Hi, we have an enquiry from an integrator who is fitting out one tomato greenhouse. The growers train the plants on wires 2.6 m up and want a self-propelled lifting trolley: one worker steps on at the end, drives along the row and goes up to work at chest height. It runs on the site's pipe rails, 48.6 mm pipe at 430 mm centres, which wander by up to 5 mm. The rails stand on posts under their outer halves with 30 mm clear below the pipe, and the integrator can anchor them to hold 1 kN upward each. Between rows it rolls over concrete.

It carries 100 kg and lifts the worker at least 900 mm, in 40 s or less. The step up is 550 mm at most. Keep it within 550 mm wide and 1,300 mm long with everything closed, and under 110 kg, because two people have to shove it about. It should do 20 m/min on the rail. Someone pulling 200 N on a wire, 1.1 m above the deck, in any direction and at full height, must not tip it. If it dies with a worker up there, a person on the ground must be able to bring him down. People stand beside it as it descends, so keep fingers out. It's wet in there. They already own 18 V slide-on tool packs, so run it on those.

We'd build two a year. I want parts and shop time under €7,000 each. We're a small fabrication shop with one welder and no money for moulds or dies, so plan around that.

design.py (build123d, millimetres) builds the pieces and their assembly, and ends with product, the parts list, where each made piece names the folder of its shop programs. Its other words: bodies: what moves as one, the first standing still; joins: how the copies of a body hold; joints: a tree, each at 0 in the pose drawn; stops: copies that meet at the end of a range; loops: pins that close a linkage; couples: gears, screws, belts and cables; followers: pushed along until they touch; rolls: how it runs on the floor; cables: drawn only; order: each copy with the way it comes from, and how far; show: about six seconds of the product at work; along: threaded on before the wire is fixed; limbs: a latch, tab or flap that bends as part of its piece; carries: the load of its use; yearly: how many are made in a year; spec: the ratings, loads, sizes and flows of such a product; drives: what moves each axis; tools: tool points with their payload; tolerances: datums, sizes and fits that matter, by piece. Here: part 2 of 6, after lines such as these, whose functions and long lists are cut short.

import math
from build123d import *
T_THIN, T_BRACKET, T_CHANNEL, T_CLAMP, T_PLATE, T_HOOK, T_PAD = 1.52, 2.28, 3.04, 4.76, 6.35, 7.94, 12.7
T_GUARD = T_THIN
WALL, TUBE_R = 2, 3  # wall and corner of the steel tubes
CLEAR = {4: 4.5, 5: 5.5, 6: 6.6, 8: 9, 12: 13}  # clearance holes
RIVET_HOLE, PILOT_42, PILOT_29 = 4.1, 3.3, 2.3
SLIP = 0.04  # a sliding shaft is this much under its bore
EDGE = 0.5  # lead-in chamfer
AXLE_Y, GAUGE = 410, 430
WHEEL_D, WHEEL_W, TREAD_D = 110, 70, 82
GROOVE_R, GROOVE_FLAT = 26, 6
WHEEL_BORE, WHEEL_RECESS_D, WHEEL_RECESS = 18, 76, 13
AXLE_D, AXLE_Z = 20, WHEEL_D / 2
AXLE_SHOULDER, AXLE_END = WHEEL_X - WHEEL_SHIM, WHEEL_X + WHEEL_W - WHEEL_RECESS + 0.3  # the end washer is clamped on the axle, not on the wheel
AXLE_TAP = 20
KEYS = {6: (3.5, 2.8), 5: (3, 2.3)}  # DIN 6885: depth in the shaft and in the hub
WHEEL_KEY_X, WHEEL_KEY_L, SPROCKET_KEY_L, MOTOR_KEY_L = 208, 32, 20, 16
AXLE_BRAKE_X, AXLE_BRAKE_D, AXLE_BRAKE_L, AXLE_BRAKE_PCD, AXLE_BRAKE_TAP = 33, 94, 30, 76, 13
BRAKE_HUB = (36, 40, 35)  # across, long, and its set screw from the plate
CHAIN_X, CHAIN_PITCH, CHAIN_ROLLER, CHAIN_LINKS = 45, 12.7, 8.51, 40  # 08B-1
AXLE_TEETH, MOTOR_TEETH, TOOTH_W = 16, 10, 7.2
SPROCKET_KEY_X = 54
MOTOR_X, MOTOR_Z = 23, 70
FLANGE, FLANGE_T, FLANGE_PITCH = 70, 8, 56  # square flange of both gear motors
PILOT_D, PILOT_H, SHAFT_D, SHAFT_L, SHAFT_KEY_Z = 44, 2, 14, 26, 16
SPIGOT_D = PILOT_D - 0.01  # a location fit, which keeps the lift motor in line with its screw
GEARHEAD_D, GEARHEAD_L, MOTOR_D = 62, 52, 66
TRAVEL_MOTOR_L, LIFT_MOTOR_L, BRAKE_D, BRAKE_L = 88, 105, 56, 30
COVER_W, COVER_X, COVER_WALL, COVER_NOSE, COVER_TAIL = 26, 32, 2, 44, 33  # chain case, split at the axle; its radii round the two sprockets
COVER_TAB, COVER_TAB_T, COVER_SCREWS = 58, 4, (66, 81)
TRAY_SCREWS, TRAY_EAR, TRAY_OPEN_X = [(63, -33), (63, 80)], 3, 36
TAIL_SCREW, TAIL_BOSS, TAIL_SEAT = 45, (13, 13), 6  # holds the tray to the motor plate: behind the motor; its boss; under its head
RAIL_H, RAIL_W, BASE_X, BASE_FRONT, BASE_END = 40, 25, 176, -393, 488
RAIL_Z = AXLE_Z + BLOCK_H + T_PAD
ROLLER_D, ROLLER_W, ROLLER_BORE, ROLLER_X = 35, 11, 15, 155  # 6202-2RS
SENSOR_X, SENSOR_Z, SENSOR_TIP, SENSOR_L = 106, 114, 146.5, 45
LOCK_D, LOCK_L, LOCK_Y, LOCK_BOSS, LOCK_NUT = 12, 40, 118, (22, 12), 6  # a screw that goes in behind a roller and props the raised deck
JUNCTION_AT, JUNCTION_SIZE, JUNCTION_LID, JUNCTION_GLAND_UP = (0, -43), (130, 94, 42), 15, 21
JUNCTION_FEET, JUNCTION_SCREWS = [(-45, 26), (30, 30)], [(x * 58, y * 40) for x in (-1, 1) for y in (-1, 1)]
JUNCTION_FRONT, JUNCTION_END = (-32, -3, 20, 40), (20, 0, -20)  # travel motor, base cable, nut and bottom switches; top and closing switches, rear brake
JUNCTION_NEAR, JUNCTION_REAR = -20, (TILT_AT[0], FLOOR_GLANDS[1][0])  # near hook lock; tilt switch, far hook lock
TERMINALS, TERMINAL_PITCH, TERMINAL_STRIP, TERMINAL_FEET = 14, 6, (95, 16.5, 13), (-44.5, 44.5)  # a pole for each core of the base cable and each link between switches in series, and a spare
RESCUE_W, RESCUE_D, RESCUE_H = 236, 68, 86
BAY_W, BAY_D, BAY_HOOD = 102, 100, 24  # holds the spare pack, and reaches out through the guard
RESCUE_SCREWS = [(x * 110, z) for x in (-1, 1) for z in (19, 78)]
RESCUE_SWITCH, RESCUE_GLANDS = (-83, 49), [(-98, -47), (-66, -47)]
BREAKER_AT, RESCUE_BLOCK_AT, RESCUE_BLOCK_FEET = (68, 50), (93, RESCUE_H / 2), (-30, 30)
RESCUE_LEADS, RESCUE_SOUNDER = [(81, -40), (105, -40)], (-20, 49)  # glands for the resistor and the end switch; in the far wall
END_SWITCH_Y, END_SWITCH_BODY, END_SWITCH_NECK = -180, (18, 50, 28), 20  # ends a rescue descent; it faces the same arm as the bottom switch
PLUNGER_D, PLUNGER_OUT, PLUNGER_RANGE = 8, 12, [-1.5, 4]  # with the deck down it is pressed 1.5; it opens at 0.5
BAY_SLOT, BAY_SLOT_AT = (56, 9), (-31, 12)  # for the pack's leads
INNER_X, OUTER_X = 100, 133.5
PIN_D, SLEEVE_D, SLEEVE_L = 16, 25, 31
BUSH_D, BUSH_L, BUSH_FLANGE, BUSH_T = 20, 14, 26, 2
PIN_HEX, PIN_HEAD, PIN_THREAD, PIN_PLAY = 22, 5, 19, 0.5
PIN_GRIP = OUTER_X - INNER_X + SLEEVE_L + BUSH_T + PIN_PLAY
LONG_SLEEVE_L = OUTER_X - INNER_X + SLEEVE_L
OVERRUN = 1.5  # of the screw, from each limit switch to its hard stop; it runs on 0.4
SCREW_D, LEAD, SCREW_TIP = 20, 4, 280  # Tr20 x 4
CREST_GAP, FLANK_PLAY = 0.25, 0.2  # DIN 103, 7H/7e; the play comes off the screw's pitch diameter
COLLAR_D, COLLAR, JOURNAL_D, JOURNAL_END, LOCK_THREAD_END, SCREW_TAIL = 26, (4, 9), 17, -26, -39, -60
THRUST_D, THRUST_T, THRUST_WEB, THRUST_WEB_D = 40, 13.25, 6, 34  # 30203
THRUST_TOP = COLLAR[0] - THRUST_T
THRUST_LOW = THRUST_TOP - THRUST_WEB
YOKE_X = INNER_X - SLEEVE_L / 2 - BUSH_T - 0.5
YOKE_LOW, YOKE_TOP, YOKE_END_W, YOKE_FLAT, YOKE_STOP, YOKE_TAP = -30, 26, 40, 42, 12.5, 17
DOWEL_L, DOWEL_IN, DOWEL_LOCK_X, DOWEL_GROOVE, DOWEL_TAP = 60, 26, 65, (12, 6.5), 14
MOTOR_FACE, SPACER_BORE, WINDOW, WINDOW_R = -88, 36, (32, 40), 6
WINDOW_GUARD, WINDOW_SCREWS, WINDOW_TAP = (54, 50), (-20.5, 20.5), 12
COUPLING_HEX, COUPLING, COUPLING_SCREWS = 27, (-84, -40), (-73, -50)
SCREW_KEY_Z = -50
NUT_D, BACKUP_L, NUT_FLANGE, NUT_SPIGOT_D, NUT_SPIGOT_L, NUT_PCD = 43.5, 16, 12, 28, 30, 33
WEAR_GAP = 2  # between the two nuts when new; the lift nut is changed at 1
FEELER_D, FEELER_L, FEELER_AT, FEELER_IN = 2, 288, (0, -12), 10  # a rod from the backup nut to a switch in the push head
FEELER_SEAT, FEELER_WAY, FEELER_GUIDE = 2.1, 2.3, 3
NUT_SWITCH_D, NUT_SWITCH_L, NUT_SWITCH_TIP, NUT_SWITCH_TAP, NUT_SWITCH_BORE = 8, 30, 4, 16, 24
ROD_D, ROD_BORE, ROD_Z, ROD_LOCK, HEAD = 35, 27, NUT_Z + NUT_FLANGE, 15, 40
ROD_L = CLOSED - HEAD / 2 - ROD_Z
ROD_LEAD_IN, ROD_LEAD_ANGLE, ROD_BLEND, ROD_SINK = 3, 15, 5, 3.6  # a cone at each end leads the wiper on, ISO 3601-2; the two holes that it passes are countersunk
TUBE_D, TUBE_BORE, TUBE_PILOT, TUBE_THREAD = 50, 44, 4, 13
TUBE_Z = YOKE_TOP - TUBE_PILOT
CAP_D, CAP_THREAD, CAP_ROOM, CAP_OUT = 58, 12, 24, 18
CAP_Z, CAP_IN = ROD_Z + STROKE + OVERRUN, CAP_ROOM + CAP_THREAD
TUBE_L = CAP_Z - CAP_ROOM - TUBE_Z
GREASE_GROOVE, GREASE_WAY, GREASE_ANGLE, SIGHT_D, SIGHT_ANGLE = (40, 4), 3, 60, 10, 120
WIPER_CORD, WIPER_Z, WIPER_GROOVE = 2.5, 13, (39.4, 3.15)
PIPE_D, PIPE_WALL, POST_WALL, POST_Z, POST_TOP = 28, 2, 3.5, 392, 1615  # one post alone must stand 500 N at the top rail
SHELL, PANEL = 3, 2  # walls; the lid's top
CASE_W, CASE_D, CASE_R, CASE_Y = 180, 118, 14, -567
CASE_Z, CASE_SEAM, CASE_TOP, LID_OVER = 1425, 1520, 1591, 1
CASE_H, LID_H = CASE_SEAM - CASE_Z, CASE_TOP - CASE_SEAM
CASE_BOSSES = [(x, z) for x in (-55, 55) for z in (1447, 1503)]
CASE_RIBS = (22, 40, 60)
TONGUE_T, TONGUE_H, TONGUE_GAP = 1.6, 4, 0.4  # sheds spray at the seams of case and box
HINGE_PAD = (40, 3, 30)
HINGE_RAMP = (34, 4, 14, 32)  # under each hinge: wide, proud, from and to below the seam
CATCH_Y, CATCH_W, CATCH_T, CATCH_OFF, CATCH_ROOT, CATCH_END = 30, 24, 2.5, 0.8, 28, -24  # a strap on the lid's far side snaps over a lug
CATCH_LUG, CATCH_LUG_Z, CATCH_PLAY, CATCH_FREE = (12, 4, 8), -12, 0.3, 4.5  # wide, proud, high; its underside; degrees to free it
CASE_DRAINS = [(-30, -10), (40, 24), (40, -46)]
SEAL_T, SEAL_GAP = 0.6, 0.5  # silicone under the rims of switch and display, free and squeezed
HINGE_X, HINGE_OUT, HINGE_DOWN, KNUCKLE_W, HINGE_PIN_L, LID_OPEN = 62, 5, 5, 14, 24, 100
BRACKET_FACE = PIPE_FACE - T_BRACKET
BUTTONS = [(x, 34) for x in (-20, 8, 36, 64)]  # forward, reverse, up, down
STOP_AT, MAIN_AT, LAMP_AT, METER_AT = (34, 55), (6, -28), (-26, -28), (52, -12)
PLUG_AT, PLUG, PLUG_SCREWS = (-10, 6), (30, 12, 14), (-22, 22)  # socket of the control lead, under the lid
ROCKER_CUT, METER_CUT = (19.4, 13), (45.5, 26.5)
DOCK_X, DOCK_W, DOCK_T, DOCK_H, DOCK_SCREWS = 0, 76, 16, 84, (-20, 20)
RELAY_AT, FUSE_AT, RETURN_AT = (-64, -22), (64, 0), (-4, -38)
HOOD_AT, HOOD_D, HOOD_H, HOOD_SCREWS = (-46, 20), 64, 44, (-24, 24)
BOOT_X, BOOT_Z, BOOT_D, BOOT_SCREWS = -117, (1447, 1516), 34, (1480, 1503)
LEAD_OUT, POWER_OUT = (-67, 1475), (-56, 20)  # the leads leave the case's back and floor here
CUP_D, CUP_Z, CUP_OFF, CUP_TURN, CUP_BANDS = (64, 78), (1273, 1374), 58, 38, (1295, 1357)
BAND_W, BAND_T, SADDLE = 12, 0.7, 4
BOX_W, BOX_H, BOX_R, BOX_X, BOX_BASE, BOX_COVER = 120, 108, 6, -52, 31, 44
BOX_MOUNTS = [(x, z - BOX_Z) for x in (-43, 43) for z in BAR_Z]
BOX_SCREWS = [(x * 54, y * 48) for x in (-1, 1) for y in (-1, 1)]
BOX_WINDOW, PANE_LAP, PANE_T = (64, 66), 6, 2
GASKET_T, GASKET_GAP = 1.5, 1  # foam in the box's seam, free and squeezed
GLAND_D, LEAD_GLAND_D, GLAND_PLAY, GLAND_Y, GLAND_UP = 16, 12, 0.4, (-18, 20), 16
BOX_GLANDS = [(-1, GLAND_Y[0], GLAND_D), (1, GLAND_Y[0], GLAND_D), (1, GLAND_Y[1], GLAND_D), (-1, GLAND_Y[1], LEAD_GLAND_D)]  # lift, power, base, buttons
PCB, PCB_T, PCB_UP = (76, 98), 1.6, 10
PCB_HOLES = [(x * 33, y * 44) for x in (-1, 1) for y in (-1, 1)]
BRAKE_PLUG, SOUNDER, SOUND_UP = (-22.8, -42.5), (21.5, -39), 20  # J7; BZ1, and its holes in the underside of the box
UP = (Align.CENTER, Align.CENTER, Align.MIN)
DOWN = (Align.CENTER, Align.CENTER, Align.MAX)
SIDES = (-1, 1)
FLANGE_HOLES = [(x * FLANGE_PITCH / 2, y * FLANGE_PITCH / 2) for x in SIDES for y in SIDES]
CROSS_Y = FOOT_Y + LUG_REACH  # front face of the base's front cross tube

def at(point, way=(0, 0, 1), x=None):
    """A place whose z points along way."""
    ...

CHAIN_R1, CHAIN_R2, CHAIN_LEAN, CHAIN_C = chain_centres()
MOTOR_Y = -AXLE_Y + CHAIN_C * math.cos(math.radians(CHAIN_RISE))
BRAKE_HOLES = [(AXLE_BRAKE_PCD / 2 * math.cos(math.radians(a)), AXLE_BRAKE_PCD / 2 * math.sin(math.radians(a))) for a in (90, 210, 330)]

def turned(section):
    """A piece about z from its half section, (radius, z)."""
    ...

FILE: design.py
def make_lock_boss():
    with BuildPart() as boss:
        Cylinder(LOCK_BOSS[0] / 2, LOCK_BOSS[1], align=UP)
        chamfer(boss.edges().group_by(Axis.Z)[-1], EDGE)
        Hole(LOCK_D / 2)
    return boss.part


DOWEL_SEAT_R, DOWEL_RUN_R, DOWEL_GROOVE_Z = (PIN_D - 0.02) / 2, (PIN_D - SLIP) / 2, DOWEL_LOCK_X - YOKE_X + DOWEL_IN - DOWEL_GROOVE[1] / 2
DOWEL_SHANK = [(DOWEL_RUN_R - EDGE, DOWEL_L), (DOWEL_RUN_R, DOWEL_L - EDGE), (DOWEL_RUN_R, DOWEL_IN + 0.5), (DOWEL_SEAT_R, DOWEL_IN)]


def make_trunnion_pin():
    """A set screw stands in its groove; a screw in its tapped end draws it out of its blind seat."""
    with BuildPart() as pin:
        add(turned([(0, DOWEL_L), *DOWEL_SHANK, (DOWEL_SEAT_R, EDGE), (DOWEL_SEAT_R - EDGE, 0), (0, 0)]))
        with BuildSketch(Plane.XY.offset(DOWEL_GROOVE_Z)):
            Circle(PIN_D)
            Circle(DOWEL_GROOVE[0] / 2, mode=Mode.SUBTRACT)
        extrude(amount=DOWEL_GROOVE[1], mode=Mode.SUBTRACT)
        with Locations((0, 0, DOWEL_L)):
            Hole(8 / 2, DOWEL_TAP)
            Hole(6.8 / 2, DOWEL_TAP + 4)
    return pin.part


def pin_shank(grip):
    """From the M12 tip up to z = 0, its washer on the thread's run-out."""
    r, tip = (PIN_D - SLIP) / 2, -grip - PIN_THREAD
    return [(4.8, tip), (6, tip + 1.2), (6, -grip), (r - EDGE, -grip), (r, EDGE - grip), (r, 0)]


def make_pivot_pin():
    with BuildPart() as pin:
        with BuildSketch():
            RegularPolygon(PIN_HEX / 2, 6, major_radius=False)
        extrude(amount=PIN_HEAD)
        add(turned([(0, -PIN_GRIP - PIN_THREAD), *pin_shank(PIN_GRIP), (0, 0)]))
    return pin.part


ROLLER_SEAT = ROLLER_X - OUTER_X - SLEEVE_L / 2
CLIP_GROOVE = (14.3, 1.3)  # DIN 471, 15 mm
ROLLER_TIP = ROLLER_SEAT + ROLLER_W + 3.5
ROLLER_JOURNAL = [(ROLLER_BORE / 2 - EDGE, ROLLER_TIP), (ROLLER_BORE / 2, ROLLER_TIP - EDGE), (ROLLER_BORE / 2, ROLLER_SEAT), (9.5, ROLLER_SEAT), (9.5, PIN_HEAD)]


def make_roller_pin():
    """The nut draws the hexagon against the sleeve."""
    grip = LONG_SLEEVE_L - PIN_PLAY
    with BuildPart() as pin:
        with BuildSketch():
            RegularPolygon(PIN_HEX / 2, 6, major_radius=False)
        extrude(amount=PIN_HEAD)
        add(turned([(0, -grip - PIN_THREAD), *pin_shank(grip), (0, 0)]))
        add(turned([(0, ROLLER_TIP), *ROLLER_JOURNAL, (0, PIN_HEAD)]))
        with BuildSketch(Plane.XY.offset(ROLLER_SEAT + ROLLER_W)):
            Circle(ROLLER_BORE)
            Circle(CLIP_GROOVE[0] / 2, mode=Mode.SUBTRACT)
        extrude(amount=CLIP_GROOVE[1], mode=Mode.SUBTRACT)
    return pin.part


AXLE_HALF = [((WHEEL_BORE - 0.02) / 2 - EDGE, AXLE_END), ((WHEEL_BORE - 0.02) / 2, AXLE_END - EDGE), ((WHEEL_BORE - 0.02) / 2, AXLE_SHOULDER), (AXLE_D / 2 - 0.2, AXLE_SHOULDER), (AXLE_D / 2, AXLE_SHOULDER - 0.2)]
AXLE_KEYWAYS = [(-WHEEL_KEY_X, WHEEL_BORE, WHEEL_KEY_L), (WHEEL_KEY_X, WHEEL_BORE, WHEEL_KEY_L), (SPROCKET_KEY_X, AXLE_D, SPROCKET_KEY_L)]


def make_axle():
    with BuildPart() as axle:
        add(turned([(0, AXLE_END), *AXLE_HALF, *[(r, -z) for r, z in AXLE_HALF[::-1]], (0, -AXLE_END)]))
        for z, d, length in AXLE_KEYWAYS:
            with BuildSketch(Plane.YZ.offset(d / 2 - KEYS[6][0])):
                with Locations((0, z)):
                    SlotOverall(length, 6, rotation=90)
            extrude(amount=6, mode=Mode.SUBTRACT)
        with Locations(*[at((0, 0, s * AXLE_END), (0, 0, s)) for s in SIDES]):
            Hole(8 / 2, AXLE_TAP)
            Hole(6.8 / 2, AXLE_TAP + 4)
    return axle.part


RIM_EDGE = 2


def make_wheel():
    """Two flanges and a groove for the rail; between rows it rolls on the flanges."""
    with BuildPart() as wheel:
        Cylinder(WHEEL_D / 2, WHEEL_W, align=UP)
        chamfer(wheel.edges().filter_by(GeomType.CIRCLE), RIM_EDGE)
        with BuildSketch(Plane.XZ):
            with Locations((TREAD_D / 2 + GROOVE_R, WHEEL_W / 2)):
                SlotCenterToCenter(GROOVE_FLAT, 2 * GROOVE_R, rotation=90)
        revolve(axis=Axis.Z, mode=Mode.SUBTRACT)
        with Locations((0, 0, WHEEL_W)):
            CounterBoreHole(WHEEL_BORE / 2, WHEEL_RECESS_D / 2, WHEEL_RECESS)
        chamfer(wheel.edges().filter_by(GeomType.CIRCLE).group_by(Axis.Z)[0].sort_by(SortBy.RADIUS)[0], EDGE)
        Box(WHEEL_BORE / 2 + KEYS[6][1], 6, WHEEL_W, align=(Align.MIN, Align.CENTER, Align.MIN), mode=Mode.SUBTRACT)
    return wheel.part


SCREW_ROOT, NUT_ROOT = SCREW_D - LEAD - 2 * CREST_GAP - FLANK_PLAY, SCREW_D + 2 * CREST_GAP
SCREW_RELIEF = COLLAR[1] + 7
SCREW_JOURNALS = [(SHAFT_D / 2 - EDGE, SCREW_TAIL), ((SHAFT_D - 0.02) / 2, SCREW_TAIL + EDGE), ((SHAFT_D - 0.02) / 2, LOCK_THREAD_END), (7.3, LOCK_THREAD_END), (8, LOCK_THREAD_END + 0.7), (8, JOURNAL_END),
                  (JOURNAL_D / 2, JOURNAL_END + EDGE), (JOURNAL_D / 2, COLLAR[0]), (COLLAR_D / 2, COLLAR[0])]


def make_lead_screw():
    with BuildPart() as screw:
        add(turned([(0, SCREW_TAIL), *SCREW_JOURNALS, (COLLAR_D / 2, COLLAR[1]), (SCREW_ROOT / 2, COLLAR[1]), (SCREW_ROOT / 2, SCREW_RELIEF), (SCREW_D / 2, SCREW_RELIEF),
                    (SCREW_D / 2, SCREW_TIP - 2.5), (SCREW_D / 2 - 2.5, SCREW_TIP), (0, SCREW_TIP)]))
        with BuildSketch(Plane.YZ.offset(SHAFT_D / 2 - KEYS[5][0])):
            with Locations((0, SCREW_KEY_Z)):
                SlotOverall(MOTOR_KEY_L, 5, rotation=90)
        extrude(amount=5, mode=Mode.SUBTRACT)
    return screw.part


NUT_PINS = [(NUT_PCD / 2 * math.cos(math.radians(a)), NUT_PCD / 2 * math.sin(math.radians(a))) for a in (0, 120, 240)]
NUT_PRESS, NUT_LOCK, NUT_PIN, NUT_PIN_IN, NUT_PIN_HOLE = 0.06, 3, (4, 20), 8, 4.2


def radial(r, angle, z):
    """A place at this radius about z that points outward."""
    return Rot(0, 0, angle) * at((r, 0, z), (1, 0, 0))


def make_lift_nut():
    """The flange slides in the outer tube, and its groove leads grease to the thread; the spigot is pressed into the push tube."""
    with BuildPart() as nut:
        Cylinder(NUT_D / 2, NUT_FLANGE, align=UP)
        chamfer(nut.edges().group_by(Axis.Z)[-1], EDGE)
        Cylinder((NUT_SPIGOT_D + NUT_PRESS) / 2, NUT_FLANGE + NUT_SPIGOT_L, align=UP)
        chamfer(nut.edges().group_by(Axis.Z)[-1], EDGE)
        Hole(SCREW_D / 2)
        with BuildSketch(Plane.XY.offset(NUT_FLANGE / 2)):
            Circle(NUT_D)
            Circle(GREASE_GROOVE[0] / 2, mode=Mode.SUBTRACT)
        extrude(amount=GREASE_GROOVE[1] / 2, both=True, mode=Mode.SUBTRACT)
        with Locations(radial(NUT_D / 2, GREASE_ANGLE, NUT_FLANGE / 2)):
            Hole(GREASE_WAY / 2, NUT_D / 2)
        with Locations(*[at((x, y, 0), (0, 0, -1)) for x, y in NUT_PINS]):
            Hole(NUT_PIN[0] / 2, NUT_PIN_IN + 1)
        with Locations(FEELER_AT):
            Hole(FEELER_WAY / 2)
    return nut.part


def make_backup_nut():
    """It slides on the lift nut's three pins and so runs unloaded; the gap between the two closes as the lift nut wears."""
    with BuildPart() as nut:
        Cylinder(NUT_D / 2, BACKUP_L, align=UP)
        chamfer(nut.edges().group_by(Axis.Z)[-1], EDGE)
        Hole(SCREW_D / 2)
        with Locations(*NUT_PINS):
            Hole(NUT_PIN_HOLE / 2)
        with Locations((*FEELER_AT, BACKUP_L)):
            Hole(FEELER_SEAT / 2, FEELER_IN)
    return nut.part


def make_wear_feeler():
    """It stands in the backup nut and runs up inside the push tube. When the wear gap has closed by 1, it opens the nut switch, and the deck can only come down."""
    with BuildPart() as rod:
        Cylinder(FEELER_D / 2, FEELER_L, align=UP)
    return rod.part


def make_push_tube():
    with BuildPart() as tube:
        Cylinder(ROD_D / 2, ROD_L, align=UP)
        for n in (0, -1):
            end = tube.faces().sort_by(Axis.Z)[n]
            chamfer(end.edges(), ROD_LEAD_IN * math.tan(math.radians(ROD_LEAD_ANGLE)), ROD_LEAD_IN, reference=end)
        fillet(tube.edges().filter_by(GeomType.CIRCLE).sort_by(Axis.Z)[1:3], ROD_BLEND)
        with Locations(at((0, 0, 0), (0, 0, -1))):
            CounterBoreHole(ROD_BORE / 2, NUT_SPIGOT_D / 2, NUT_SPIGOT_L + 1)
        with Locations(*[at((s * ROD_D / 2, 0, ROD_LOCK), (s, 0, 0)) for s in SIDES]):
            CounterSinkHole(NUT_LOCK / 2, ROD_SINK / 2, ROD_D / 2, 90)  # two set screws lock the nut
    return tube.part


def make_push_head():
    with BuildPart() as head:
        Box(2 * YOKE_X, HEAD, HEAD)
        with Locations(*[at((s * YOKE_X, 0, 0), (s, 0, 0)) for s in SIDES]):
            CounterSinkHole(PIN_D / 2, PIN_D / 2 + EDGE, DOWEL_IN + 2, 90)
        with Locations(*[(s * DOWEL_LOCK_X, 0, HEAD / 2) for s in SIDES]):
            Hole(6 / 2, HEAD / 2)
        with Locations(at((*FEELER_AT, -HEAD / 2), (0, 0, -1))):
            CounterSinkHole(FEELER_GUIDE / 2, FEELER_GUIDE, HEAD / 2, 90)
        with Locations((*FEELER_AT, HEAD / 2)):
            Hole(NUT_SWITCH_D / 2, NUT_SWITCH_TAP)
            Hole((NUT_SWITCH_D - 1) / 2, NUT_SWITCH_BORE)
            with Locations((0, 0, -NUT_SWITCH_BORE)):
                Cone(1, (NUT_SWITCH_D - 1) / 2, 1.5, align=DOWN, mode=Mode.SUBTRACT)  # the drill's point
    return head.part


def make_outer_tube():
    with BuildPart() as tube:
        Cylinder(TUBE_D / 2, TUBE_L, align=UP)
        chamfer(tube.edges().group_by(Axis.Z)[-1], 1)
        Hole(TUBE_BORE / 2)
    return tube.part


CAP_BORE = ROD_D + 0.15
CAP_RELIEF = (TUBE_D + 0.6, 3.15)
GREASE_PORT, SIGHT_PORT = radial(CAP_D / 2, GREASE_ANGLE, -OVERRUN - NUT_FLANGE / 2), radial(CAP_D / 2, SIGHT_ANGLE, -OVERRUN - NUT_FLANGE - WEAR_GAP / 2)


def make_guide_cap():
    """Screwed on the outer tube, M50 x 1.5; z = 0 is the face that stops the nut. At full height the nipple meets the nut's groove, and the sight hole the wear gap."""
    with BuildPart() as cap:
        with Locations((0, 0, -CAP_IN)):
            Cylinder(CAP_D / 2, CAP_IN + CAP_OUT, align=UP)
        chamfer(cap.edges().group_by(Axis.Z)[-1], 2)
        Hole(CAP_BORE / 2)
        Cylinder(TUBE_BORE / 2, CAP_ROOM, align=DOWN, mode=Mode.SUBTRACT)
        with Locations((0, 0, -CAP_ROOM)):
            Cylinder(TUBE_D / 2, CAP_THREAD, align=DOWN, mode=Mode.SUBTRACT)
            Cylinder(CAP_RELIEF[0] / 2, CAP_RELIEF[1], align=DOWN, mode=Mode.SUBTRACT)
        with Locations((0, 0, WIPER_Z)):
            Cylinder(WIPER_GROOVE[0] / 2, WIPER_GROOVE[1], mode=Mode.SUBTRACT)
        for port, d in ((GREASE_PORT, GREASE_NIPPLE_D), (SIGHT_PORT, SIGHT_D)):
            with Locations(port):
                Hole(d / 2, CAP_D / 2)
    return cap.part


def make_coupling():
    with BuildPart() as coupling:
        with BuildSketch(Plane.XY.offset(COUPLING[0])):
            RegularPolygon(COUPLING_HEX / 2, 6, major_radius=False)
            Circle(SHAFT_D / 2, mode=Mode.SUBTRACT)
        extrude(amount=COUPLING[1] - COUPLING[0])
        chamfer(coupling.edges().filter_by(GeomType.CIRCLE), EDGE)
        with Locations((0, 0, COUPLING[0])):
            Box(SHAFT_D / 2 + KEYS[5][1], 5, COUPLING[1] - COUPLING[0], align=(Align.MIN, Align.CENTER, Align.MIN), mode=Mode.SUBTRACT)
        with Locations(*[at((0, 0, z), (0, 1, 0)) for z in COUPLING_SCREWS]):
            Cylinder(5 / 2, COUPLING_HEX, align=UP, mode=Mode.SUBTRACT)
    return coupling.part


YOKE_OUTLINE = [(YOKE_X, -YOKE_END_W / 2), (YOKE_X, YOKE_END_W / 2), (YOKE_FLAT, FLANGE / 2), (-YOKE_FLAT, FLANGE / 2),
                (-YOKE_X, YOKE_END_W / 2), (-YOKE_X, -YOKE_END_W / 2), (-YOKE_FLAT, -FLANGE / 2), (YOKE_FLAT, -FLANGE / 2)]
YOKE_TOP_BORES = [(TUBE_D + 0.2, TUBE_Z), (TUBE_BORE + 0.5, YOKE_STOP), (THRUST_D, THRUST_TOP)]  # diameter, floor
YOKE_LOW_BORES = [(PILOT_D, YOKE_LOW + PILOT_H + 0.5), (THRUST_D, THRUST_LOW)]


def make_thrust_yoke():
    with BuildPart() as yoke:
        with BuildSketch(Plane.XY.offset(YOKE_LOW)):
            Polygon(*YOKE_OUTLINE, align=None)
            Circle(THRUST_WEB_D / 2, mode=Mode.SUBTRACT)
        extrude(amount=YOKE_TOP - YOKE_LOW)
        for bores, face, way in ((YOKE_TOP_BORES, YOKE_TOP, 1), (YOKE_LOW_BORES, YOKE_LOW, -1)):
            for d, floor in bores:
                with Locations(at((0, 0, floor), (0, 0, way))):
                    Cylinder(d / 2, abs(face - floor), align=UP, mode=Mode.SUBTRACT)
            with Locations(*[at((x, y, face), (0, 0, way)) for x, y in FLANGE_HOLES]):
                Hole(6 / 2, YOKE_TAP)
                Hole(5 / 2, YOKE_TAP + 3)
        with Locations(*[at((s * YOKE_X, 0, 0), (s, 0, 0)) for s in SIDES]):
            CounterSinkHole(PIN_D / 2, PIN_D / 2 + EDGE, DOWEL_IN + 2, 90)
        with Locations(*[(s * DOWEL_LOCK_X, 0, YOKE_TOP) for s in SIDES]):
            Hole(6 / 2, YOKE_TOP)
    return yoke.part


WINDOW_Z = sum(COUPLING) / 2


def make_motor_spacer():
    with BuildPart() as spacer:
        with BuildSketch(Plane.XY.offset(MOTOR_FACE)):
            RectangleRounded(FLANGE, FLANGE, 5)
            with Locations(*FLANGE_HOLES):
                Circle(CLEAR[6] / 2, mode=Mode.SUBTRACT)
        extrude(amount=YOKE_LOW - MOTOR_FACE)
        with Locations((0, 0, YOKE_LOW)):
            Cylinder(SPIGOT_D / 2, PILOT_H, align=UP)
        chamfer(spacer.edges().group_by(Axis.Z)[-1], EDGE)
        with Locations(*[at((x, FLANGE / 2, WINDOW_Z), (0, 1, 0)) for x in WINDOW_SCREWS]):
            Hole(4 / 2, WINDOW_TAP)
            Hole(3.3 / 2, WINDOW_TAP + 2)
        with Locations(at((0, 0, MOTOR_FACE), (0, 0, -1))):
            CounterBoreHole(SPACER_BORE / 2, PILOT_D / 2, PILOT_H + 0.5)
        with BuildSketch(Plane.XZ):
            with Locations((0, WINDOW_Z)):
                RectangleRounded(*WINDOW, WINDOW_R)  # for the coupling's set screws
        extrude(amount=-FLANGE, mode=Mode.SUBTRACT)
    return spacer.part


# ======================================================================== Printed housings
COVER_L, COVER_H = CROSS_Y + RAIL_W + AXLE_Y, RAIL_Z - AXLE_Z
MOTOR_AT = (MOTOR_Y + AXLE_Y, MOTOR_Z - AXLE_Z)


def chain_side(wall):
    """The outline of the chain case about the front axle, set in by wall."""
    nose, tail, top = COVER_NOSE - wall, COVER_TAIL - wall, COVER_H - wall
    slope = math.degrees(math.atan2(MOTOR_AT[1], MOTOR_AT[0]) + math.asin((nose - tail) / CHAIN_C))
    down, motor = Vector(0, -1).rotate(Axis.Z, slope), Vector(MOTOR_AT)
    with BuildSketch() as side:
        with BuildLine():
            RadiusArc((0, top), (-nose, top - nose), -nose)
            Line((-nose, top - nose), (-nose, 0))
            RadiusArc((-nose, 0), down * nose, -nose)
            Line(down * nose, motor + down * tail)
            RadiusArc(motor + down * tail, motor + Vector(tail, 0), -tail)
            Polyline(motor + Vector(tail, 0), (motor.X + tail, top), (0, top))
        make_face()
    return side.sketch


def chain_case():
    """Both halves as one shell, with holes for the axle and the sprocket's hub."""
    outside, inside = Plane.YZ.offset(COVER_X) * chain_side(0), Plane.YZ.offset(COVER_X + COVER_WALL) * chain_side(COVER_WALL)
    with BuildPart() as shell:
        extrude(outside, amount=COVER_W, dir=(1, 0, 0))
        extrude(inside, amount=COVER_W - 2 * COVER_WALL, dir=(1, 0, 0), mode=Mode.SUBTRACT)
        with Locations(at((CHAIN_X, 0, 0), (1, 0, 0))):
            Cylinder(AXLE_D / 2 + 2, COVER_W, align=DOWN, mode=Mode.SUBTRACT)
            Cylinder(AXLE_HUB[0] / 2 + 2, COVER_W, align=UP, mode=Mode.SUBTRACT)
    return shell.part


def make_chain_cover():
    """The upper half, as far back as the cross tube that it hangs from."""
    shell = chain_case()
    with BuildPart() as cover:
        add(shell)
        with Locations((COVER_X, COVER_L, 0)):
            Box(COVER_W, COVER_L + COVER_NOSE, COVER_H, align=(Align.MIN, Align.MAX, Align.MIN), mode=Mode.INTERSECT)
        with Locations((COVER_X + COVER_W, COVER_L, COVER_H)):
            Box(COVER_TAB - COVER_W, RAIL_W, COVER_TAB_T, align=(Align.MIN, Align.MAX, Align.MAX))
        with Locations(*[(x, COVER_L - RAIL_W / 2, COVER_H) for x in COVER_SCREWS]):
            Hole(CLEAR[4] / 2, COVER_TAB_T)
        with Locations(*TRAY_SCREWS):
            Cylinder(6, 14, align=UP)
            Cylinder(PILOT_42 / 2, 12, align=UP, mode=Mode.SUBTRACT)
    return cover.part


def make_chain_tray():
    """The lower half. It comes off downward; at the motor it rises as a rim, and the motor plate is its other cheek."""
    shell = chain_case()
    with BuildPart() as tray:
        add(shell)
        with Locations((0, COVER_L + 1, 0)):
            Box(2 * COVER_TAB, COVER_L + 1 + COVER_NOSE, COVER_H, align=(Align.MIN, Align.MAX, Align.MIN), mode=Mode.SUBTRACT)
            Box(TRAY_OPEN_X, COVER_L, 2 * COVER_H, align=(Align.MIN, Align.MIN, Align.CENTER), mode=Mode.SUBTRACT)
        with Locations((0, COVER_L, COVER_H - COVER_WALL)):
            Box(2 * COVER_TAB, COVER_L, COVER_WALL, align=Align.MIN, mode=Mode.SUBTRACT)
        with Locations(*TRAY_SCREWS):
            Cylinder(6, TRAY_EAR, align=DOWN)
            Hole(CLEAR[4] / 2, TRAY_EAR)
        with BuildSketch(Plane.YZ.offset(TRAY_OPEN_X)):
            with Locations((MOTOR_AT[0] + COVER_TAIL - 1, MOTOR_AT[1])):
                Rectangle(TAIL_SCREW - COVER_TAIL + 1, TAIL_BOSS[0], align=(Align.MIN, Align.CENTER))
        extrude(amount=MOTOR_X + T_PLATE + TAIL_BOSS[1] - TRAY_OPEN_X)
        with Locations(at((MOTOR_X + T_PLATE + TAIL_BOSS[1], MOTOR_AT[0] + TAIL_SCREW, MOTOR_AT[1]), (1, 0, 0))):
            Cylinder(TAIL_BOSS[0] / 2, TAIL_BOSS[1], align=DOWN)
            CounterBoreHole(CLEAR[4] / 2, 8.5 / 2, TAIL_BOSS[1] - TAIL_SEAT, TAIL_BOSS[1])
        with Locations((CHAIN_X, 0, 0)):
            Hole(6 / 2, COVER_NOSE)  # drain
    return tray.part


def tongue(w, d, r):
    """A ring from z = -TONGUE_H to TONGUE_H that enters an opening of this size; below z = 0 it widens into its own wall."""
    with BuildPart() as ring:
        for grow, height in ((-TONGUE_GAP, 2 * TONGUE_H), (0.5, TONGUE_H)):
            with BuildSketch(Plane.XY.offset(-TONGUE_H)):
                RectangleRounded(w + 2 * grow, d + 2 * grow, r + grow)
                RectangleRounded(w - 2 * (TONGUE_GAP + TONGUE_T), d - 2 * (TONGUE_GAP + TONGUE_T), r - TONGUE_GAP - TONGUE_T, mode=Mode.SUBTRACT)
            extrude(amount=height)
    return ring.part


def make_case():
    """Lower half of the battery case, standing on z = 0; its bosses reach back to the bracket."""
    back, front, inset = CASE_D / 2, -CASE_D / 2, SHELL - LID_OVER
    rim = tongue(CASE_W - 2 * inset, CASE_D - 2 * inset, CASE_R - inset)
    with BuildPart() as case:
        with BuildSketch():
            RectangleRounded(CASE_W, CASE_D, CASE_R)
        extrude(amount=CASE_H)
        fillet(case.edges().group_by(Axis.Z)[0], 4)
        with Locations(*[(0, front, z) for z in CASE_RIBS]):
            Box(CASE_W - 2 * CASE_R - 8, 3, 3)
        with Locations(at((0, front, CASE_H - 22), (0, -1, 0), (1, 0, 0))):
            Cone(9, 6, 3, align=UP)  # thumb boss
        for x in SIDES:
            with BuildSketch(Plane.YZ.offset(x * (HINGE_X - 4))):
                wide, proud, top, low = HINGE_RAMP
                Polygon((front, CASE_H - top), (front - proud, CASE_H - top - 2), (front, CASE_H - low), align=None)
            extrude(amount=wide / 2, both=True)
        with BuildSketch(Plane.XZ.offset(-CATCH_Y)):
            with Locations((CASE_W / 2, CASE_H + CATCH_LUG_Z)):
                Polygon((0, 0), (CATCH_LUG[1], 0), (CATCH_LUG[1], 1.5), (0, CATCH_LUG[2]), align=None)
        extrude(amount=CATCH_LUG[0] / 2, both=True)
        with Locations(*[at((x * HINGE_X + s * (KNUCKLE_W + HINGE_PIN_L + 1) / 4, front - HINGE_OUT, CASE_H - HINGE_DOWN), (1, 0, 0), (0, 1, 0)) for x in SIDES for s in SIDES]):
            Cylinder(4, (HINGE_PIN_L - KNUCKLE_W - 1) / 2)
            Box(HINGE_OUT + 1, 8, (HINGE_PIN_L - KNUCKLE_W - 1) / 2, align=(Align.MIN, Align.CENTER, Align.CENTER))
            Cylinder(3 / 2, KNUCKLE_W, mode=Mode.SUBTRACT)
        with Locations(*[at((x, BRACKET_FACE - CASE_Y, z - CASE_Z), (0, 1, 0)) for x, z in CASE_BOSSES]):
            Cylinder(6, BRACKET_FACE - CASE_Y - back + 1, align=DOWN)
            Hole(PILOT_42 / 2, 16)
        with BuildSketch(Plane.XY.offset(SHELL)):
            RectangleRounded(CASE_W - 2 * SHELL, CASE_D - 2 * SHELL, CASE_R - SHELL)
        extrude(amount=CASE_H, mode=Mode.SUBTRACT)
        with Locations((0, 0, CASE_H)):
            add(rim)
        with Locations(*[(x * HINGE_X, front + SHELL, CASE_H) for x in SIDES]):
            Box(*HINGE_PAD, align=(Align.CENTER, Align.MIN, Align.MAX))
        with Locations(*[(x, y, SHELL) for x, y in (RELAY_SCREW, FUSE_SCREW, RETURN_SCREW)]):
            Cylinder(5, FLOOR_BOSS, align=UP)
            Cylinder(PILOT_42 / 2, FLOOR_BOSS, align=UP, mode=Mode.SUBTRACT)
        for place, d in ((at((LEAD_OUT[0], back, LEAD_OUT[1] - CASE_Z), (0, 1, 0)), LEAD_GLAND_D), (Pos(*POWER_OUT, SHELL), GLAND_D)):
            with Locations(place):
                Hole((d + GLAND_PLAY) / 2, 2 * SHELL)
        with Locations(*[(x, y, SHELL) for x, y in CASE_DRAINS]):
            Hole(5 / 2, SHELL)
        with Locations(*[(HOOD_AT[0], HOOD_AT[1] + y, SHELL) for y in HOOD_SCREWS], *[at((DOCK_X + x, back, DOCK_H / 2 + SHELL), (0, 1, 0)) for x in DOCK_SCREWS]):
            Hole(CLEAR[4] / 2, SHELL + 1)
    return case.part


FLOOR_BOSS = 12
RELAY_SCREW, FUSE_SCREW, RETURN_SCREW = (RELAY_AT[0], RELAY_AT[1] - 22), (FUSE_AT[0], FUSE_AT[1] - 30), (RETURN_AT[0] + 24, RETURN_AT[1])
CATCH_X = CASE_W / 2 + LID_OVER + CATCH_OFF

def make_case_lid():
    """Its rim lies on z = 0. The corner of each knuckle stops it when open."""
    w, d, front = CASE_W + 2 * LID_OVER, CASE_D + 2 * LID_OVER, -CASE_D / 2
    nose = Vector(HINGE_OUT, -5.5).rotate(Axis.Z, -LID_OPEN)
    with BuildPart() as lid:
        with BuildSketch():
            RectangleRounded(w, d, CASE_R + LID_OVER)
        extrude(amount=LID_H)
        fillet(lid.edges().group_by(Axis.Z)[-1], 4)
        with Locations(*[(x * HINGE_X, front - LID_OVER, 14) for x in SIDES]):
            Box(HINGE_PIN_L, 3, 3)
        with Locations((0, front - LID_OVER, 14)):
            Box(2 * HINGE_X, 1.6, 3)
        with BuildSketch(Plane.XZ.offset(-CATCH_Y)):
            with Locations((CATCH_X, 0)):  # the strap, with a flared tab for a finger
                Polygon((-CATCH_OFF, CATCH_ROOT), (0, CATCH_ROOT), (0, CATCH_END + 7), (4, CATCH_END), (4 + CATCH_T, CATCH_END + 1), (CATCH_T, CATCH_END + 8),
                        (CATCH_T, CATCH_ROOT + 6), (-CATCH_OFF, CATCH_ROOT + 10), align=None)
        extrude(amount=CATCH_W / 2, both=True)
        with Locations((CATCH_X, CATCH_Y, CATCH_LUG_Z - CATCH_PLAY)):
            Box(CATCH_T, CATCH_LUG[0] + 2, CATCH_LUG[2], align=(Align.MIN, Align.CENTER, Align.MIN), mode=Mode.SUBTRACT)
        for x in SIDES:
            with BuildSketch(Plane.YZ.offset(x * HINGE_X)):
                with Locations((front - HINGE_OUT, -HINGE_DOWN)):
                    Circle(4.2)
                    Polygon((nose.X, nose.Y), (0, -4.2), (4.2, 0), (4.2, 16), (nose.X + 1.5, 5), align=None)
                    Circle(3.3 / 2, mode=Mode.SUBTRACT)
            extrude(amount=KNUCKLE_W / 2, both=True)
        with BuildSketch():
            RectangleRounded(w - 2 * SHELL, d - 2 * SHELL, CASE_R + LID_OVER - SHELL)
        extrude(amount=LID_H - PANEL, mode=Mode.SUBTRACT)
        with BuildSketch(Plane.XY.offset(LID_H)):
            with Locations(*BUTTONS):
                Circle(16.4 / 2)
            with Locations(LAMP_AT):
                Circle(8.4 / 2)
            with Locations(MAIN_AT):
                Rectangle(*ROCKER_CUT)
            with Locations(METER_AT):
                Rectangle(*METER_CUT)
        extrude(amount=-PANEL, mode=Mode.SUBTRACT)
        with Locations((*MAIN_AT, LID_H - PANEL)):
            Box(ROCKER_CUT[0] + 4, ROCKER_CUT[1], SEAL_GAP, align=UP, mode=Mode.SUBTRACT)  # the switch's wedges take lid and boot together
        with Locations(*[(PLUG_AT[0] + x, PLUG_AT[1], LID_H - PANEL) for x in PLUG_SCREWS]):
            Cylinder(5, FLOOR_BOSS, align=DOWN)
            Cylinder(PILOT_42 / 2, FLOOR_BOSS, align=DOWN, mode=Mode.SUBTRACT)
        with Locations(at((-w / 2, *STOP_AT), (-1, 0, 0))):
            Hole(16.4 / 2, SHELL + 1)
    return lid.part


RESCUE_BACK = SHELL - RESCUE_D + FLOOR_BOSS
RESCUE_FEET = [(BREAKER_AT[0], BREAKER_AT[1] + FUSE_SCREW[1] - FUSE_AT[1])] + [(RESCUE_BLOCK_AT[0], RESCUE_BLOCK_AT[1] + z) for z in RESCUE_BLOCK_FEET]


def make_rescue_box():
    """Stands on z = 0; the rear guard closes its two wings at y = 0, and the hood of its bay sheds water from the spare pack."""
    aft = (Align.CENTER, Align.MAX, Align.MIN)
    with BuildPart() as box:
        Box(RESCUE_W, RESCUE_D, RESCUE_H, align=aft)
        with BuildSketch(Plane.YZ):
            Polygon((-BAY_D, 0), (SHELL, 0), (BAY_HOOD, RESCUE_H - 12), (BAY_HOOD, RESCUE_H), (-BAY_D, RESCUE_H), align=None)
        extrude(amount=BAY_W / 2, both=True)
        with Locations((0, BAY_HOOD, SHELL)):
            Box(BAY_W - 2 * SHELL, BAY_HOOD + BAY_D - SHELL, RESCUE_H - 2 * SHELL, align=aft, mode=Mode.SUBTRACT)
        wing = (RESCUE_W - BAY_W) / 2 - SHELL
        with Locations(*[(s * (BAY_W + wing) / 2, 0, SHELL) for s in SIDES]):
            Box(wing, RESCUE_D - SHELL, RESCUE_H - 2 * SHELL, align=aft, mode=Mode.SUBTRACT)
        with BuildSketch(Plane.YZ):
            with Locations(BAY_SLOT_AT):
                SlotOverall(*BAY_SLOT)
        extrude(amount=BAY_W / 2, both=True, mode=Mode.SUBTRACT)
        with Locations(*[at((x, 0, z), (0, 1, 0)) for x, z in RESCUE_SCREWS]):
            Cylinder(5.5, FLOOR_BOSS + 3, align=DOWN)
            Hole(PILOT_42 / 2, FLOOR_BOSS + 1)
        with Locations(*[at((x, RESCUE_BACK, z), (0, 1, 0)) for x, z in RESCUE_FEET]):
            Cylinder(5, FLOOR_BOSS, align=DOWN)
            Hole(PILOT_42 / 2, FLOOR_BOSS)
        with Locations(*[(x, y, SHELL) for x, y in RESCUE_GLANDS]):
            Hole((GLAND_D + GLAND_PLAY) / 2, SHELL)
        with Locations(*[(x, y, SHELL) for x, y in RESCUE_LEADS]):
            Hole((LEAD_GLAND_D + GLAND_PLAY) / 2, SHELL)
        with Locations(at((RESCUE_W / 2, *RESCUE_SOUNDER), (1, 0, 0))):
            Hole((GLAND_D + GLAND_PLAY) / 2, SHELL)
        with Locations(*[(x, SHELL - BAY_D + DOCK_H / 2, SHELL) for x in DOCK_SCREWS]):
            Hole(CLEAR[4] / 2, SHELL)
        with Locations(*[(s * x, y, SHELL) for s in SIDES for x, y in ((BAY_W / 2 - 7, 8 - BAY_D), ((BAY_W + wing) / 2, -RAIL_W - 5))]):
            Hole(4 / 2, SHELL)  # drains
    return box.part


def make_cable_hood():
    """Hangs under the case's outlet and sheds water from it."""
    with BuildPart() as hood:
        Cylinder(HOOD_D / 2, HOOD_H, align=DOWN)
        fillet(hood.edges().group_by(Axis.Z)[0], 18)
        offset(amount=-2.5, openings=hood.faces().sort_by(Axis.Z)[-1])
        with Locations(*[(0, y, 0) for y in HOOD_SCREWS]):
            Cylinder(6.5, 16, align=DOWN)
            Hole(PILOT_42 / 2, 13)
        with Locations(at((0, 0, -HOOD_H + 18), (1, 0, 0))):
            Cylinder(14 / 2, HOOD_D, align=UP, mode=Mode.SUBTRACT)
    return hood.part


def make_lead_boot():
    """Covers the bend of the control lead; open below, its spine toward the bracket at +y."""
    low, top = BOOT_Z
    with BuildPart() as boot:
        for wall, mode in ((0, Mode.ADD), (2, Mode.SUBTRACT)):
            with BuildSketch(Plane.XZ):
                Polygon((0, low), (11 - wall, low), (BOOT_D / 2 - wall, low + 18), (BOOT_D / 2 - 2 - wall, top - 12), (10 - wall, top - wall), (0, top - wall), align=None)
            revolve(axis=Axis.Z, mode=mode)
        with Locations((0, BOOT_D / 2, sum(BOOT_SCREWS) / 2)):
            Box(10, 12, BOOT_SCREWS[1] - BOOT_SCREWS[0] + 10, align=(Align.CENTER, Align.MAX, Align.CENTER))
        with Locations(*[at((0, BOOT_D / 2, z), (0, 1, 0)) for z in BOOT_SCREWS]):
            Hole(PILOT_42 / 2, 12)
        with Locations(at((0, 0, LEAD_OUT[1]), (1, 0, 0))):
            Cylinder(12 / 2, BOOT_D, align=UP, mode=Mode.SUBTRACT)
    return boot.part


def make_clip_cup():
    """Holds the plant clips. The post's axis is z; two bands go round the post and through the rib."""
    low, top = CUP_Z
    with BuildPart() as cup:
        with Locations((CUP_OFF, 0, low)):
            Cone(CUP_D[0] / 2, CUP_D[1] / 2, top - low, align=UP)
        with Locations((0, 0, low + 4)):
            Box(CUP_OFF, 16, top - low - 8, align=(Align.MIN, Align.CENTER, Align.MIN))
        for z in CUP_BANDS:
            with BuildSketch(Plane.XY.offset(z)):
                with Locations((SADDLE, 0)):
                    Circle(PIPE_D / 2 + BAND_T + 1)
                    Circle(PIPE_D / 2, mode=Mode.SUBTRACT)
            extrude(amount=BAND_W / 2 + 0.5, both=True, mode=Mode.SUBTRACT)
        with Locations((0, 0, low)):
            Cylinder(PIPE_D / 2, top - low, align=UP, mode=Mode.SUBTRACT)
        with Locations((CUP_OFF, 0, low + 2)):
            Cone(CUP_D[0] / 2 - 2, CUP_D[1] / 2 - 2, top - low - 2, align=UP, mode=Mode.SUBTRACT)
            Hole(5 / 2, 3)  # drain
    return cup.part


def make_control_box():
    """Its back lies on z = 0. The cover seats on the four bosses, which limit the gasket's squeeze."""
    with BuildPart() as box:
        with BuildSketch():
            RectangleRounded(BOX_W, BOX_H, BOX_R)
        extrude(amount=BOX_BASE - GASKET_GAP)
        offset(amount=-SHELL, openings=box.faces().sort_by(Axis.Z)[-1])
        with Locations(*BOX_SCREWS):
            Cylinder(4.5, BOX_BASE - GASKET_GAP, align=UP)
        with Locations(*[(x, y, BOX_BASE) for x, y in BOX_SCREWS]):
            Cylinder(BOX_R - SHELL - 0.1, GASKET_GAP, align=DOWN)
            Hole(PILOT_29 / 2, 12)
        with Locations(*[(x, y, PCB_UP) for x, y in PCB_HOLES]):
            Cylinder(3.5, PCB_UP, align=DOWN)
            Hole(PILOT_29 / 2, PCB_UP - 1.2)
        with Locations(*[(x, y, SHELL) for x, y in BOX_MOUNTS]):
            Hole(CLEAR[4] / 2, SHELL)
        for s, y, d in BOX_GLANDS:
            with Locations(at((s * BOX_W / 2, y, GLAND_UP), (s, 0, 0))):
                Hole((d + GLAND_PLAY) / 2, SHELL)
        with Locations(at((0, -BOX_H / 2, 2 * SHELL), (0, -1, 0))):
            Hole(3 / 2, SHELL)  # drain and vent
        with Locations(at((SOUNDER[0], -BOX_H / 2, SOUND_UP), (0, -1, 0), (1, 0, 0))):
            with GridLocations(5, 5, 4, 2):
                Hole(3 / 2, SHELL)
    return box.part


def make_box_cover():
    """Its rim lies on z = 0; the screws sit at the bottom of four wells."""
    rim = tongue(BOX_W - 2 * SHELL, BOX_H - 2 * SHELL, BOX_R - SHELL)
    with BuildPart() as cover:
        with BuildSketch():
            RectangleRounded(BOX_W, BOX_H, BOX_R)
        extrude(amount=BOX_COVER)
        fillet(cover.edges().group_by(Axis.Z)[-1], 2)
        with BuildSketch(Plane.XY.offset(BOX_COVER - 30)):
            with Locations((0, BOX_H / 2)):
                Trapezoid(50, 9, 60, align=(Align.CENTER, Align.MIN))  # grip
        extrude(amount=18)
        with BuildSketch():
            RectangleRounded(BOX_W - 2 * SHELL, BOX_H - 2 * SHELL, BOX_R - SHELL)
        extrude(amount=BOX_COVER - SHELL, mode=Mode.SUBTRACT)
        add(rim, rotation=(180, 0, 0))
        with Locations(*BOX_SCREWS):
            Cylinder(5.2, TONGUE_H, align=DOWN, mode=Mode.SUBTRACT)
        with Locations(*[(x, y, BOX_COVER) for x, y in BOX_SCREWS]):
            with Locations((0, 0, -SHELL)):
                Cylinder(5.2, BOX_COVER - SHELL, align=DOWN)
            CounterBoreHole(3.3 / 2, 7 / 2, BOX_COVER - 4)
        with BuildSketch(Plane.XY.offset(BOX_COVER)):
            RectangleRounded(*BOX_WINDOW, 3)
        extrude(amount=-SHELL, mode=Mode.SUBTRACT)
    return cover.part


# ======================================================================== Bought parts
def make_cap_screw(d, length):
    head = {4: 7, 6: 10, 8: 13}[d]
    with BuildPart() as screw:
        Cylinder(head / 2, d, align=UP)
        Cylinder(d / 2, length, align=DOWN)
        with BuildSketch(Plane.XY.offset(d)):
            RegularPolygon({4: 3, 6: 5, 8: 6}[d] / 2, 6, major_radius=False)
        extrude(amount=-0.55 * d, mode=Mode.SUBTRACT)
    return screw.part


def make_button_screw(d, length):
    head, high, key = {4: (7.6, 2.2, 2.5), 6: (10.5, 3.3, 4)}[d]
    with BuildPart() as screw:
        add(turned([(0, -length), (d / 2, -length), (d / 2, 0), (head / 2, 0), (head / 2, 0.15 * high), (0.42 * head, 0.55 * high), (0.25 * head, high), (0, high)]))
        with BuildSketch(Plane.XY.offset(high)):
            RegularPolygon(key / 2, 6, major_radius=False)
        extrude(amount=-0.6 * high, mode=Mode.SUBTRACT)
    return screw.part


def make_tapping_screw(d, length):
    head, high = {2.9: (5.5, 2.4), 4.2: (8, 3.4)}[d]
    with BuildPart() as screw:
        add(turned([(0, -length), (0.1 * d, -length), (d / 2, 0.8 * d - length), (d / 2, 0), (head / 2, 0), (head / 2, 0.55 * high), (0.33 * head, high), (0, high)]))
        with Locations((0, 0, high), Pos(0, 0, high) * Rot(0, 0, 90)):
            Box(0.5 * head, 0.12 * head, high, mode=Mode.SUBTRACT)
    return screw.part


def make_hex_bolt(d, length):
    flats, high = {10: (16, 6.4), 12: (18, 7.5)}[d]
    with BuildPart() as bolt:
        with BuildSketch():
            RegularPolygon(flats / 2, 6, major_radius=False)
        extrude(amount=high)
        Cylinder(d / 2, length, align=DOWN)
    return bolt.part


def make_set_screw(d, length):
    with BuildPart() as screw:
        Cylinder(d / 2, length, align=DOWN)
        chamfer(screw.edges().group_by(Axis.Z)[0], 0.12 * d)
        with BuildSketch():
            RegularPolygon(d / 4, 6, major_radius=False)
        extrude(amount=-0.45 * d, mode=Mode.SUBTRACT)
    return screw.part


def make_nut(d, flats, high, collar=0, low=0):
    with BuildPart() as nut:
        with BuildSketch(Plane.XY.offset(low)):
            RegularPolygon(flats / 2, 6, major_radius=False)
        extrude(amount=high)
        if collar:
            Cylinder(0.45 * flats, high + collar, align=UP)  # holds the nylon ring
        Hole(d / 2)
    return nut.part


def make_ring(bore, outside, thick):
    with BuildPart() as ring:
        Cylinder(outside / 2, thick, align=UP)
        Hole(bore / 2)
    return ring.part


def make_dowel(d, length):
    with BuildPart() as pin:
        Cylinder(d / 2, length, align=UP)
        chamfer(pin.edges().filter_by(GeomType.CIRCLE), 0.1 * d)
    return pin.part


def make_sight_plug():
    return turned([(0, 2), (SIGHT_D / 2 + 1, 2), (SIGHT_D / 2 + 2, 1), (SIGHT_D / 2 + 2, 0), (SIGHT_D / 2 + 0.15, 0), (SIGHT_D / 2 + 0.15, -4), (SIGHT_D / 2 - 0.5, -5), (0, -5)])


def make_spring_pin():
    with BuildPart() as pin:
        Cylinder(3 / 2, HINGE_PIN_L, align=UP)
        chamfer(pin.edges().filter_by(GeomType.CIRCLE), 0.3)
        Hole(1.8 / 2)
        Box(3, 0.4, HINGE_PIN_L, align=(Align.MIN, Align.CENTER, Align.MIN), mode=Mode.SUBTRACT)
    return pin.part


def make_key(width, length):
    with BuildPart() as key:
        with BuildSketch():
            SlotOverall(length, width)
        extrude(amount=width)
    return key.part


def make_rivet():
    grip = T_GUARD + WALL
    return turned([(0, 1), (1.2, 1), (1.2, 1.7), (2.7, 1.4), (4.2, 0.6), (4.2, 0), (2, 0), (2, -grip), (2.9, -grip - 0.6), (2.9, -grip - 2), (2.1, -grip - 4), (0, -grip - 4)])


def make_bush():
    return turned([(PIN_D / 2 + 0.01, BUSH_T), (BUSH_FLANGE / 2, BUSH_T), (BUSH_FLANGE / 2, 0), (BUSH_D / 2, 0), (BUSH_D / 2, BUSH_T - BUSH_L + EDGE), (BUSH_D / 2 - EDGE, BUSH_T - BUSH_L), (PIN_D / 2 + 0.01, BUSH_T - BUSH_L)])


def make_circlip():
    with BuildPart() as clip:
        add(make_ring(CLIP_GROOVE[0], 18.5, 1))
        Box(ROLLER_BORE, 2, 3, align=(Align.MIN, Align.CENTER, Align.CENTER), mode=Mode.SUBTRACT)
    return clip.part


def make_wiper():
    with BuildPart() as ring:
        Torus((WIPER_GROOVE[0] - WIPER_CORD) / 2, WIPER_CORD / 2)
    return ring.part


def make_thrust_cup():
    return turned([(THRUST_D / 2 - 1, 0), (THRUST_D / 2, 1), (THRUST_D / 2, 11), (18.05, 11), (15.5, 0)])


def make_thrust_cone():
    return turned([(JOURNAL_D / 2, 1.25), (11.5, 1.25), (15.85, 1.8), (17.95, 10.8), (13.5, 11.5), (13.5, THRUST_T), (JOURNAL_D / 2 + 1, THRUST_T), (JOURNAL_D / 2, THRUST_T - 1)])


def make_sprocket(teeth, bore, key, hub, length, screw, key_turn=0):
    """The teeth lie about z = 0 with a gap toward +x; the set screw bears on the shaft opposite the key."""
    pitch_r, seat = CHAIN_PITCH / 2 / math.sin(math.pi / teeth), CHAIN_ROLLER / 2 + 0.08
    with BuildPart() as sprocket:
        Cylinder(pitch_r + 0.3 * CHAIN_PITCH, TOOTH_W)
        chamfer(sprocket.edges().filter_by(GeomType.CIRCLE), 1.5)
        with BuildSketch():
            with PolarLocations(pitch_r, teeth):
                Circle(seat)
                Polygon((-1.4, -4.1), (6, -7), (6, 7), (-1.4, 4.1), align=None)
        extrude(amount=TOOTH_W, both=True, mode=Mode.SUBTRACT)
        Cylinder(hub / 2, length - TOOTH_W / 2, align=UP)
        Hole(bore / 2)
        with Locations(Rot(0, 0, key_turn)):
            Box(bore / 2 + KEYS[key][1], key, 2 * length, align=(Align.MIN, Align.CENTER, Align.CENTER), mode=Mode.SUBTRACT)
            with Locations(at((0, 0, screw), (-1, 0, 0))):
                Cylinder(5 / 2, hub, align=UP, mode=Mode.SUBTRACT)
    return sprocket.part


def chain_pins():
    run, wrap = CHAIN_C * math.cos(CHAIN_LEAN) / CHAIN_PITCH, MOTOR_TEETH * (0.5 - CHAIN_LEAN / math.pi)
    sin, cos, lean, pins = math.sin(CHAIN_LEAN), math.cos(CHAIN_LEAN), math.degrees(CHAIN_LEAN), []
    for s in range(CHAIN_LINKS):
        if s < run:
            pins.append(Vector(CHAIN_R1 * sin, CHAIN_R1 * cos) + Vector(cos, -sin) * s * CHAIN_PITCH)
        elif s < run + wrap:
            pins.append(Vector(CHAIN_C, 0) + Vector(0, CHAIN_R2).rotate(Axis.Z, -lean - (s - run) * 360 / MOTOR_TEETH))
        elif s < 2 * run + wrap:
            pins.append(Vector(CHAIN_C + CHAIN_R2 * sin, -CHAIN_R2 * cos) - Vector(cos, sin) * (s - run - wrap) * CHAIN_PITCH)
        else:
            pins.append(Vector(0, -CHAIN_R1).rotate(Axis.Z, lean - (s - 2 * run - wrap) * 360 / AXLE_TEETH))
    return pins


def make_chain():
    """The axle's sprocket turns about the origin, the motor's about x = CHAIN_C."""
    pins = chain_pins()
    links = list(zip(pins, pins[1:] + pins[:1]))
    with BuildPart() as chain:
        for first, inside in ((0, 3.9), (1, 5.7)):
            with BuildSketch(Plane.XY.offset(inside), Plane.XY.offset(-inside - 1.6)):
                for p, q in links[first::2]:
                    SlotCenterPoint((p + q) / 2, q, 11.4)
            extrude(amount=1.6)
        with Locations(*pins):
            Cylinder(CHAIN_ROLLER / 2, 17)
    return chain.part


def make_gear_motor(motor_length, hand_wind=False):
    """The flange's face lies on z = 0, the shaft points along +z."""
    tail = -FLANGE_T - GEARHEAD_L - motor_length
    with BuildPart() as motor:
        with BuildSketch():
            RectangleRounded(FLANGE, FLANGE, 5)
            with Locations(*FLANGE_HOLES):
                Circle(CLEAR[6] / 2, mode=Mode.SUBTRACT)
        extrude(amount=-FLANGE_T)
        Cylinder(SPIGOT_D / 2, PILOT_H, align=UP)
        Cylinder(GEARHEAD_D / 2, FLANGE_T + GEARHEAD_L, align=DOWN)
        with Locations((0, 0, tail)):
            Cylinder(MOTOR_D / 2, motor_length, align=UP)
        chamfer(motor.edges().group_by(Axis.Z)[0], 3)
        with Locations((0, 0, tail)):
            Cylinder(BRAKE_D / 2, BRAKE_L, align=DOWN)
        if hand_wind:  # for setting up on the bench
            with BuildSketch(Plane.XY.offset(tail - BRAKE_L)):
                RegularPolygon(6 / 2, 6, major_radius=False)
            extrude(amount=8, mode=Mode.SUBTRACT)
        with Locations(*[at((0, 0, tail + 16), (s, 0, 0)) for s in SIDES]):
            Cylinder(7, MOTOR_D / 2 + 4, align=UP)  # brush caps and terminals
        with Locations((0, 0, PILOT_H)):
            Hole((SHAFT_D + 0.1) / 2, 30)
    return motor.part


def make_motor_shaft():
    with BuildPart() as shaft:
        with Locations((0, 0, SHAFT_L)):
            Cylinder(SHAFT_D / 2, SHAFT_L + 27.9, align=DOWN)
        chamfer(shaft.edges().group_by(Axis.Z)[-1], EDGE)
        with BuildSketch(Plane.YZ.offset(SHAFT_D / 2 - KEYS[5][0])):
            with Locations((0, SHAFT_KEY_Z)):
                SlotOverall(MOTOR_KEY_L, 5, rotation=90)
        extrude(amount=5, mode=Mode.SUBTRACT)
    return shaft.part


def make_limit_switch():
    return turned([(0, 0), (5.2, 0), (5.2, -5), (6, -5), (6, -SENSOR_L), (0, -SENSOR_L)])


def make_nut_switch():
    """The tip of its plunger lies on z = 0."""
    r, end = NUT_SWITCH_D / 2, NUT_SWITCH_TIP + NUT_SWITCH_L
    return turned([(0, 0), (2, 0), (2, NUT_SWITCH_TIP), (r, NUT_SWITCH_TIP), (r, end), (0, end)])


def make_end_switch():
    """The top of its threaded neck lies on z = 0."""
    with BuildPart() as switch:
        with Locations((0, 0, -END_SWITCH_NECK)):
            Box(*END_SWITCH_BODY, align=DOWN)
        fillet(switch.edges().filter_by(Axis.Z), 2)
        Cylinder(12 / 2, END_SWITCH_NECK, align=DOWN)
        Hole(PLUNGER_D / 2 + 0.05, END_SWITCH_NECK)
    return switch.part


def make_end_switch_plunger():
    with BuildPart() as plunger:
        with Locations((0, 0, PLUNGER_OUT - PLUNGER_D / 2)):
            Sphere(PLUNGER_D / 2)
            Cylinder(PLUNGER_D / 2, PLUNGER_OUT - PLUNGER_D / 2 + END_SWITCH_NECK - PLUNGER_RANGE[1], align=DOWN)
    return plunger.part


def make_axle_brake():
    """Its back lies on z = 0."""
    with BuildPart() as brake:
        Cylinder(AXLE_BRAKE_D / 2, AXLE_BRAKE_L, align=UP)
        chamfer(brake.edges().group_by(Axis.Z)[-1], 2)
        Hole(BRAKE_HUB[0] / 2 + 0.05)
        with Locations(*[at((x, y, 0), (0, 0, -1)) for x, y in BRAKE_HOLES]):
            Hole(6 / 2, AXLE_BRAKE_TAP)
    return brake.part


def make_brake_hub():
    across, length, screw = BRAKE_HUB
    with BuildPart() as hub:
        with BuildSketch(Plane.XY.offset(1)):
            Circle(across / 2)
            Circle(AXLE_D / 2, mode=Mode.SUBTRACT)
            Rectangle(AXLE_D / 2 + KEYS[6][1], 6, align=(Align.MIN, Align.CENTER), mode=Mode.SUBTRACT)
        extrude(amount=length)
        with Locations(at((0, 0, screw), (-1, 0, 0))):
            Cylinder(5 / 2, across, align=UP, mode=Mode.SUBTRACT)
    return hub.part


def junction_shell(height):
    """Open at the top, with a boss in each corner."""
    with BuildPart() as shell:
        with BuildSketch():
            RectangleRounded(*JUNCTION_SIZE[:2], 7)
        extrude(amount=height)
        offset(amount=-SHELL, openings=shell.faces().sort_by(Axis.Z)[-1])
        with Locations(*JUNCTION_SCREWS):
            Cylinder(6, height, align=UP)
    return shell.part


JUNCTION_WAYS = ([at((x, -JUNCTION_SIZE[1] / 2, JUNCTION_GLAND_UP), (0, -1, 0), (0, 0, 1)) for x in JUNCTION_FRONT]
                 + [at((JUNCTION_SIZE[0] / 2, y, JUNCTION_GLAND_UP), (1, 0, 0), (0, 0, 1)) for y in JUNCTION_END]
                 + [at((x, JUNCTION_SIZE[1] / 2, JUNCTION_GLAND_UP), (0, 1, 0), (0, 0, 1)) for x in JUNCTION_REAR] + [at((-JUNCTION_SIZE[0] / 2, JUNCTION_NEAR, JUNCTION_GLAND_UP), (-1, 0, 0), (0, 0, 1))])


def make_junction_box():
    shell = junction_shell(JUNCTION_SIZE[2])
    with BuildPart() as box:
        add(shell)
        with Locations(*[(x, 0, JUNCTION_GLAND_UP - TERMINAL_STRIP[2] / 2) for x in TERMINAL_FEET]):
            Cylinder(4, JUNCTION_GLAND_UP - TERMINAL_STRIP[2] / 2, align=DOWN)
            Hole(PILOT_29 / 2, 9)
        with Locations(*[(x, y, JUNCTION_SIZE[2]) for x, y in JUNCTION_SCREWS]):
            Hole(PILOT_42 / 2, 12)
        with Locations(*[(x, y, SHELL) for x, y in JUNCTION_FEET]):
            Hole(CLEAR[4] / 2, SHELL)
        for ways, d in ((JUNCTION_WAYS[:2], GLAND_D), (JUNCTION_WAYS[2:], LEAD_GLAND_D)):
            with Locations(*ways):
                Hole((d + GLAND_PLAY) / 2, SHELL)
    return box.part
